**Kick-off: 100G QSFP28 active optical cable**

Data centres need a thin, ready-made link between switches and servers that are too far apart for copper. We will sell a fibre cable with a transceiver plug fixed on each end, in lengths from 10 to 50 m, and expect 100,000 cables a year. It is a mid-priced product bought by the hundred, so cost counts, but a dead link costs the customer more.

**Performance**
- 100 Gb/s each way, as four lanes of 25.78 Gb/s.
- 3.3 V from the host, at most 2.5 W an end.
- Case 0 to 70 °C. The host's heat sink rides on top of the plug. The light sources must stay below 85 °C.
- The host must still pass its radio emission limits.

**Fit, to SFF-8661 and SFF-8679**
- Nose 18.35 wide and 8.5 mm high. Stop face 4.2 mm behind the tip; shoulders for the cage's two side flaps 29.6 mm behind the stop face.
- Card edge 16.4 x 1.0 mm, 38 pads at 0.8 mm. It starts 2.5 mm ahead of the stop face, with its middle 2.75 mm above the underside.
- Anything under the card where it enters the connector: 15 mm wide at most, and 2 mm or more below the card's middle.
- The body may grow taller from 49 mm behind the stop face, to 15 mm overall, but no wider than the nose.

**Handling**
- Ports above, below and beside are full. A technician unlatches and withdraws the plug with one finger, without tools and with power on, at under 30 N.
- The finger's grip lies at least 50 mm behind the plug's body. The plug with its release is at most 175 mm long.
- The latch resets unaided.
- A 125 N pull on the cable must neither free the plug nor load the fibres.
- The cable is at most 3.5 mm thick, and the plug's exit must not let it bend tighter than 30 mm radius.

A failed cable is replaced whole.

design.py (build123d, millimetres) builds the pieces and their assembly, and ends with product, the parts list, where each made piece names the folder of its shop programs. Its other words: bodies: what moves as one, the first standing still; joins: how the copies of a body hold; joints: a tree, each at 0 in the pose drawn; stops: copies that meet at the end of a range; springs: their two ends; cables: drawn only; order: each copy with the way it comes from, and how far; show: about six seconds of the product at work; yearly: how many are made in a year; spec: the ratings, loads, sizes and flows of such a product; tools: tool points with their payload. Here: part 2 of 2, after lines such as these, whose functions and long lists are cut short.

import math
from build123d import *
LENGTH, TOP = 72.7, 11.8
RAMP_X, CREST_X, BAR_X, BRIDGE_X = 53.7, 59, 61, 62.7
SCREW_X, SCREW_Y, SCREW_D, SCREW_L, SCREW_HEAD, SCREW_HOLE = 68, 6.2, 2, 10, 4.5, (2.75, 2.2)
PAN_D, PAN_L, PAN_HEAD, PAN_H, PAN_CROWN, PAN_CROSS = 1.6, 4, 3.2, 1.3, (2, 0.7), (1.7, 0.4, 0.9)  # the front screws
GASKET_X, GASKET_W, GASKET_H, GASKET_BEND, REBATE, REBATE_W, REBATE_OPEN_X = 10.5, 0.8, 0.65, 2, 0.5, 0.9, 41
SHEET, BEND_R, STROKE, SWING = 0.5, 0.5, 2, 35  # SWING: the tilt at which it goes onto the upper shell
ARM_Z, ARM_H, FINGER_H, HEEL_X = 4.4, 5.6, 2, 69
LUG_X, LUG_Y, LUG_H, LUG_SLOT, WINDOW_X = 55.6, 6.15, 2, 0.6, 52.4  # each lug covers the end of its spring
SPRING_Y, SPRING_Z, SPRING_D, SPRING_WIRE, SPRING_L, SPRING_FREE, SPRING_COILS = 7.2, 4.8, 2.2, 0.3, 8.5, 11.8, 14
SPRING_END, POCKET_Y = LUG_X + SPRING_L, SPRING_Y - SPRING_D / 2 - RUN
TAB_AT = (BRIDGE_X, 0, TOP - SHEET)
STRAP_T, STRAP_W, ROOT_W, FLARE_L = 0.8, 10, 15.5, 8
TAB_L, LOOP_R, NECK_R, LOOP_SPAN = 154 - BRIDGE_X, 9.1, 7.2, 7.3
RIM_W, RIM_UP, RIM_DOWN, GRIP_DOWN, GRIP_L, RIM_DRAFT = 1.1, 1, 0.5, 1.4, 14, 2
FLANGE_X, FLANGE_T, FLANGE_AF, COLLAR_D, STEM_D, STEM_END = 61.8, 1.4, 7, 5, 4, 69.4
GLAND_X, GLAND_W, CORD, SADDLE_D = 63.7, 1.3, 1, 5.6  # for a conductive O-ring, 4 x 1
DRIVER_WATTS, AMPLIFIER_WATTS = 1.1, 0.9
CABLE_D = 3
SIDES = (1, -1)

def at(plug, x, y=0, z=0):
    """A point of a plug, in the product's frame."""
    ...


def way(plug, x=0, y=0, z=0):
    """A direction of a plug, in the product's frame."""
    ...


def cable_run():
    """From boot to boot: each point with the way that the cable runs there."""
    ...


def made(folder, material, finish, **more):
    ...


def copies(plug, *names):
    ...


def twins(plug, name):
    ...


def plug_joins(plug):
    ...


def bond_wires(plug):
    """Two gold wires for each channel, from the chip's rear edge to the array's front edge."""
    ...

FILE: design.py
def plug_order(plug):
    """The plug is built in its upper shell, which lies on its back; the lower shell closes it."""
    def put(names, direction, travel):
        return {"put": names, "from": way(plug, *direction), "travel": travel}

    def group(name, first, *steps):
        return {"group": f"{name} {plug + 1}", "steps": [{"put": copies(plug, first)}, *steps]}

    nose, rear, up, down = (-1, 0, 0), (1, 0, 0), (0, 0, 1), (0, 0, -1)
    return [put(copies(plug, "Cable end"), up, 20), *[put(copies(plug, name), nose, 45) for name in ("Boot", "Crimp ring")],
            group("anchor", "Crimp base", put(copies(plug, "O-ring"), rear, 12)), put([f"@anchor {plug + 1}"], nose, 15),
            {"put": copies(plug, "Fibres"), "in_place": "threaded"},  # they come in the jacket, pass the crimp base as it goes on, and are then laid into a ribbon
            *[put(copies(plug, name), nose, 10) for name in ("Ferrule boot", "MT ferrule")],
            group("engine", "Circuit board", *[put(copies(plug, chip), up, 5) for chip in CHIPS], put(copies(plug, "Lens block"), up, 8)),
            put([f"@engine {plug + 1}"], nose, 10),
            {"put": copies(plug, "Ferrule clip"), "path": [way(plug, x=5), way(plug, z=10)]},
            group("latch", "Latch slider", {"put": copies(plug, "Pull tab"), "in_place": "poured"}),  # injection moulded round the slider
            group("cover", "Upper shell", {"put": [f"@latch {plug + 1}"], "turn": {"at": at(plug, BAR_X, 0, TOP), "axis": way(plug, y=1), "angle": -SWING}, "path": [way(plug, x=45)]},
                  put(twins(plug, "Return spring"), down, 8),  # each goes in between its lug and its seat, with the arm beside it, and stays there
                  put(twins(plug, "Top thermal pad"), down, 8)),
            put([f"@cover {plug + 1}"], up, 15),
            group("base", "Lower shell", {"put": copies(plug, *BEADS), "in_place": "poured"}, put(copies(plug, "Thermal pad"), up, 8), put(copies(plug, "Label"), down, 5)),
            put([f"@base {plug + 1}"], down, 12),
            put(twins(plug, "Front screw"), down, 8), put(twins(plug, "Screw"), down, 14)]


AQUA = "#4db8bd plastic"
CHIPS = ("Driver chip", "Amplifier chip", "Laser array", "Photodiode array")
BEADS = ("Seam gasket", "Mirrored seam gasket")
product = {
    "name": "100G QSFP28 active optical cable",
    "yearly": 100000,
    "pieces": {
        "Lower shell": made("lower_shell", "zinc", "nickel"),
        "Upper shell": made("upper_shell", "zinc", "nickel"),
        "Latch slider": made("latch_slider", "stainless steel 304", "stainless steel"),  # half-hard strip
        "Pull tab": made("pull_tab", "PA6 V0", "#3a3cb4 plastic", flexible=True),
        "Return spring": made("return_spring", "stainless steel 304", "stainless steel"),  # hard-drawn spring wire
        "Crimp base": made("crimp_base", "brass C360", "brass"),
        "Crimp ring": made("crimp_ring", "brass C260", "brass", set=True),
        "Boot": made("boot", "TPE", "black rubber"),
        "Circuit board": made("circuit_board", "FR4", "green"),  # low-loss laminate
        "Lens block": made("lens_block", "PPSU", "clear"),
        "Ferrule clip": made("ferrule_clip", "stainless spring steel 301", "stainless steel", flexible=True),
        "Thermal pad": made("thermal_pad", "silicone", "grey rubber"),  # soft and ceramic-filled, 6 W/mK
        "Top thermal pad": made("top_thermal_pad", "silicone", "grey rubber"),  # of the same sheet
        "Label": made("label", "PET", "white plastic"),
        "Screw": {"bought": f"ISO10642 M{SCREW_D}x{SCREW_L}", "finish": "stainless steel"},  # with a locking patch on its thread
        "Front screw": {"bought": f"ISO7045 M{PAN_D}x{PAN_L}", "finish": "stainless steel"},  # with a locking patch on its thread
        "O-ring": {"bought": f"ORING {STEM_D}x{CORD}", "finish": "grey rubber", "material": "silicone"},  # conductive: it bonds the crimp base to both shells
        "Driver chip": {"bought": f"quad 25 Gb/s VCSEL driver chip with retimer, bare die, 3.3 V {DRIVER_WATTS} W", "finish": "dark grey plastic", "material": "silicon", "grams": 0.003},
        "Amplifier chip": {"bought": f"quad 25 Gb/s transimpedance amplifier chip with retimer, bare die, 3.3 V {AMPLIFIER_WATTS} W", "finish": "dark grey plastic", "material": "silicon", "grams": 0.003},
        "Laser array": {"bought": "1 x 4 VCSEL array, 850 nm, 0.25 pitch, on a submount, 0.06 W", "finish": "gold", "material": "ceramic"},  # gallium arsenide on ceramic
        "Photodiode array": {"bought": "1 x 4 PIN photodiode array, 850 nm, 0.25 pitch, on a submount", "finish": "gold", "material": "ceramic"},  # gallium arsenide on ceramic
        "MT ferrule": {"bought": "MT ferrule, 12 fibres, multimode", "finish": "black plastic", "material": "PPS-GF40", "grams": 0.2},
        "Ferrule boot": {"bought": "MT ferrule boot", "finish": "black rubber", "material": "rubber", "grams": 0.03},
        **{bead: {"bought": f"form-in-place conductive silicone bead {GASKET_W} x {GASKET_H}", "finish": "grey rubber", "material": "silicone", "grams": 0.05} for bead in BEADS},
        "Cable end": {"bought": "OM3 fibre cable, 8 fibres, aramid, LSZH jacket 3.0 (its stripped end)", "finish": AQUA, "material": "TPE", "grams": 0.3},
        "Fibres": {"bought": "that cable's eight coated OM3 fibres, 0.25 each", "finish": "clear", "material": "glass", "grams": 0.04},
    },
    "bodies": {"frame": [], **{f"latch {plug + 1}": copies(plug, "Latch slider", "Pull tab") for plug in (0, 1)}},
    "joins": [*plug_joins(0), *plug_joins(1)],
    "joints": [{"name": f"release {plug + 1}", "type": "slide", "on": "frame", "moves": f"latch {plug + 1}", "at": at(plug, LUG_X, 0, ARM_Z), "axis": way(plug, 1), "range": [0, STROKE]} for plug in (0, 1)],
    "stops": [{"joint": f"release {plug + 1}", "at": end, "between": copies(plug, *between)}
              for plug in (0, 1) for end, between in ((0, ("Pull tab", "Upper shell")), (STROKE, ("Latch slider", "Lower shell")))],

    "springs": [{"copy": copy, "from": ["frame", at(plug, SPRING_END, side * SPRING_Y, SPRING_Z)], "to": [f"latch {plug + 1}", at(plug, LUG_X, side * SPRING_Y, SPRING_Z)]}
                for plug in (0, 1) for copy, side in zip(twins(plug, "Return spring"), SIDES)],
    "cables": [{"d": CABLE_D, "finish": AQUA, "through": cable_run()},
               *bond_wires(0), *bond_wires(1)],
    "order": [*plug_order(0), *plug_order(1)],
    "show": [{"move": {f"release {plug + 1}": end}, "seconds": seconds} for plug in (0, 1) for end, seconds in ((STROKE, 2), (0, 1))],
    "spec": {"mates": [["Upper shell-1", "QSFP module"], ["MT ferrule-1", "MT ferrule"]],
             "swap": {"pull": way(0, 1), "grip": "Pull tab-1", "release": "release 1", "tools": False},
             "loads": [{"on": "Pull tab-1", "newtons": 30, "way": way(0, 1), "at": at(0, BRIDGE_X + TAB_L - RIM_W, 0, TAB_AT[2] - STRAP_T / 2)},
                       {"on": "Crimp base-1", "newtons": 125, "way": way(0, 1)}],
             "volts": 3.3, "watts": 4.4},  # both plugs together
}
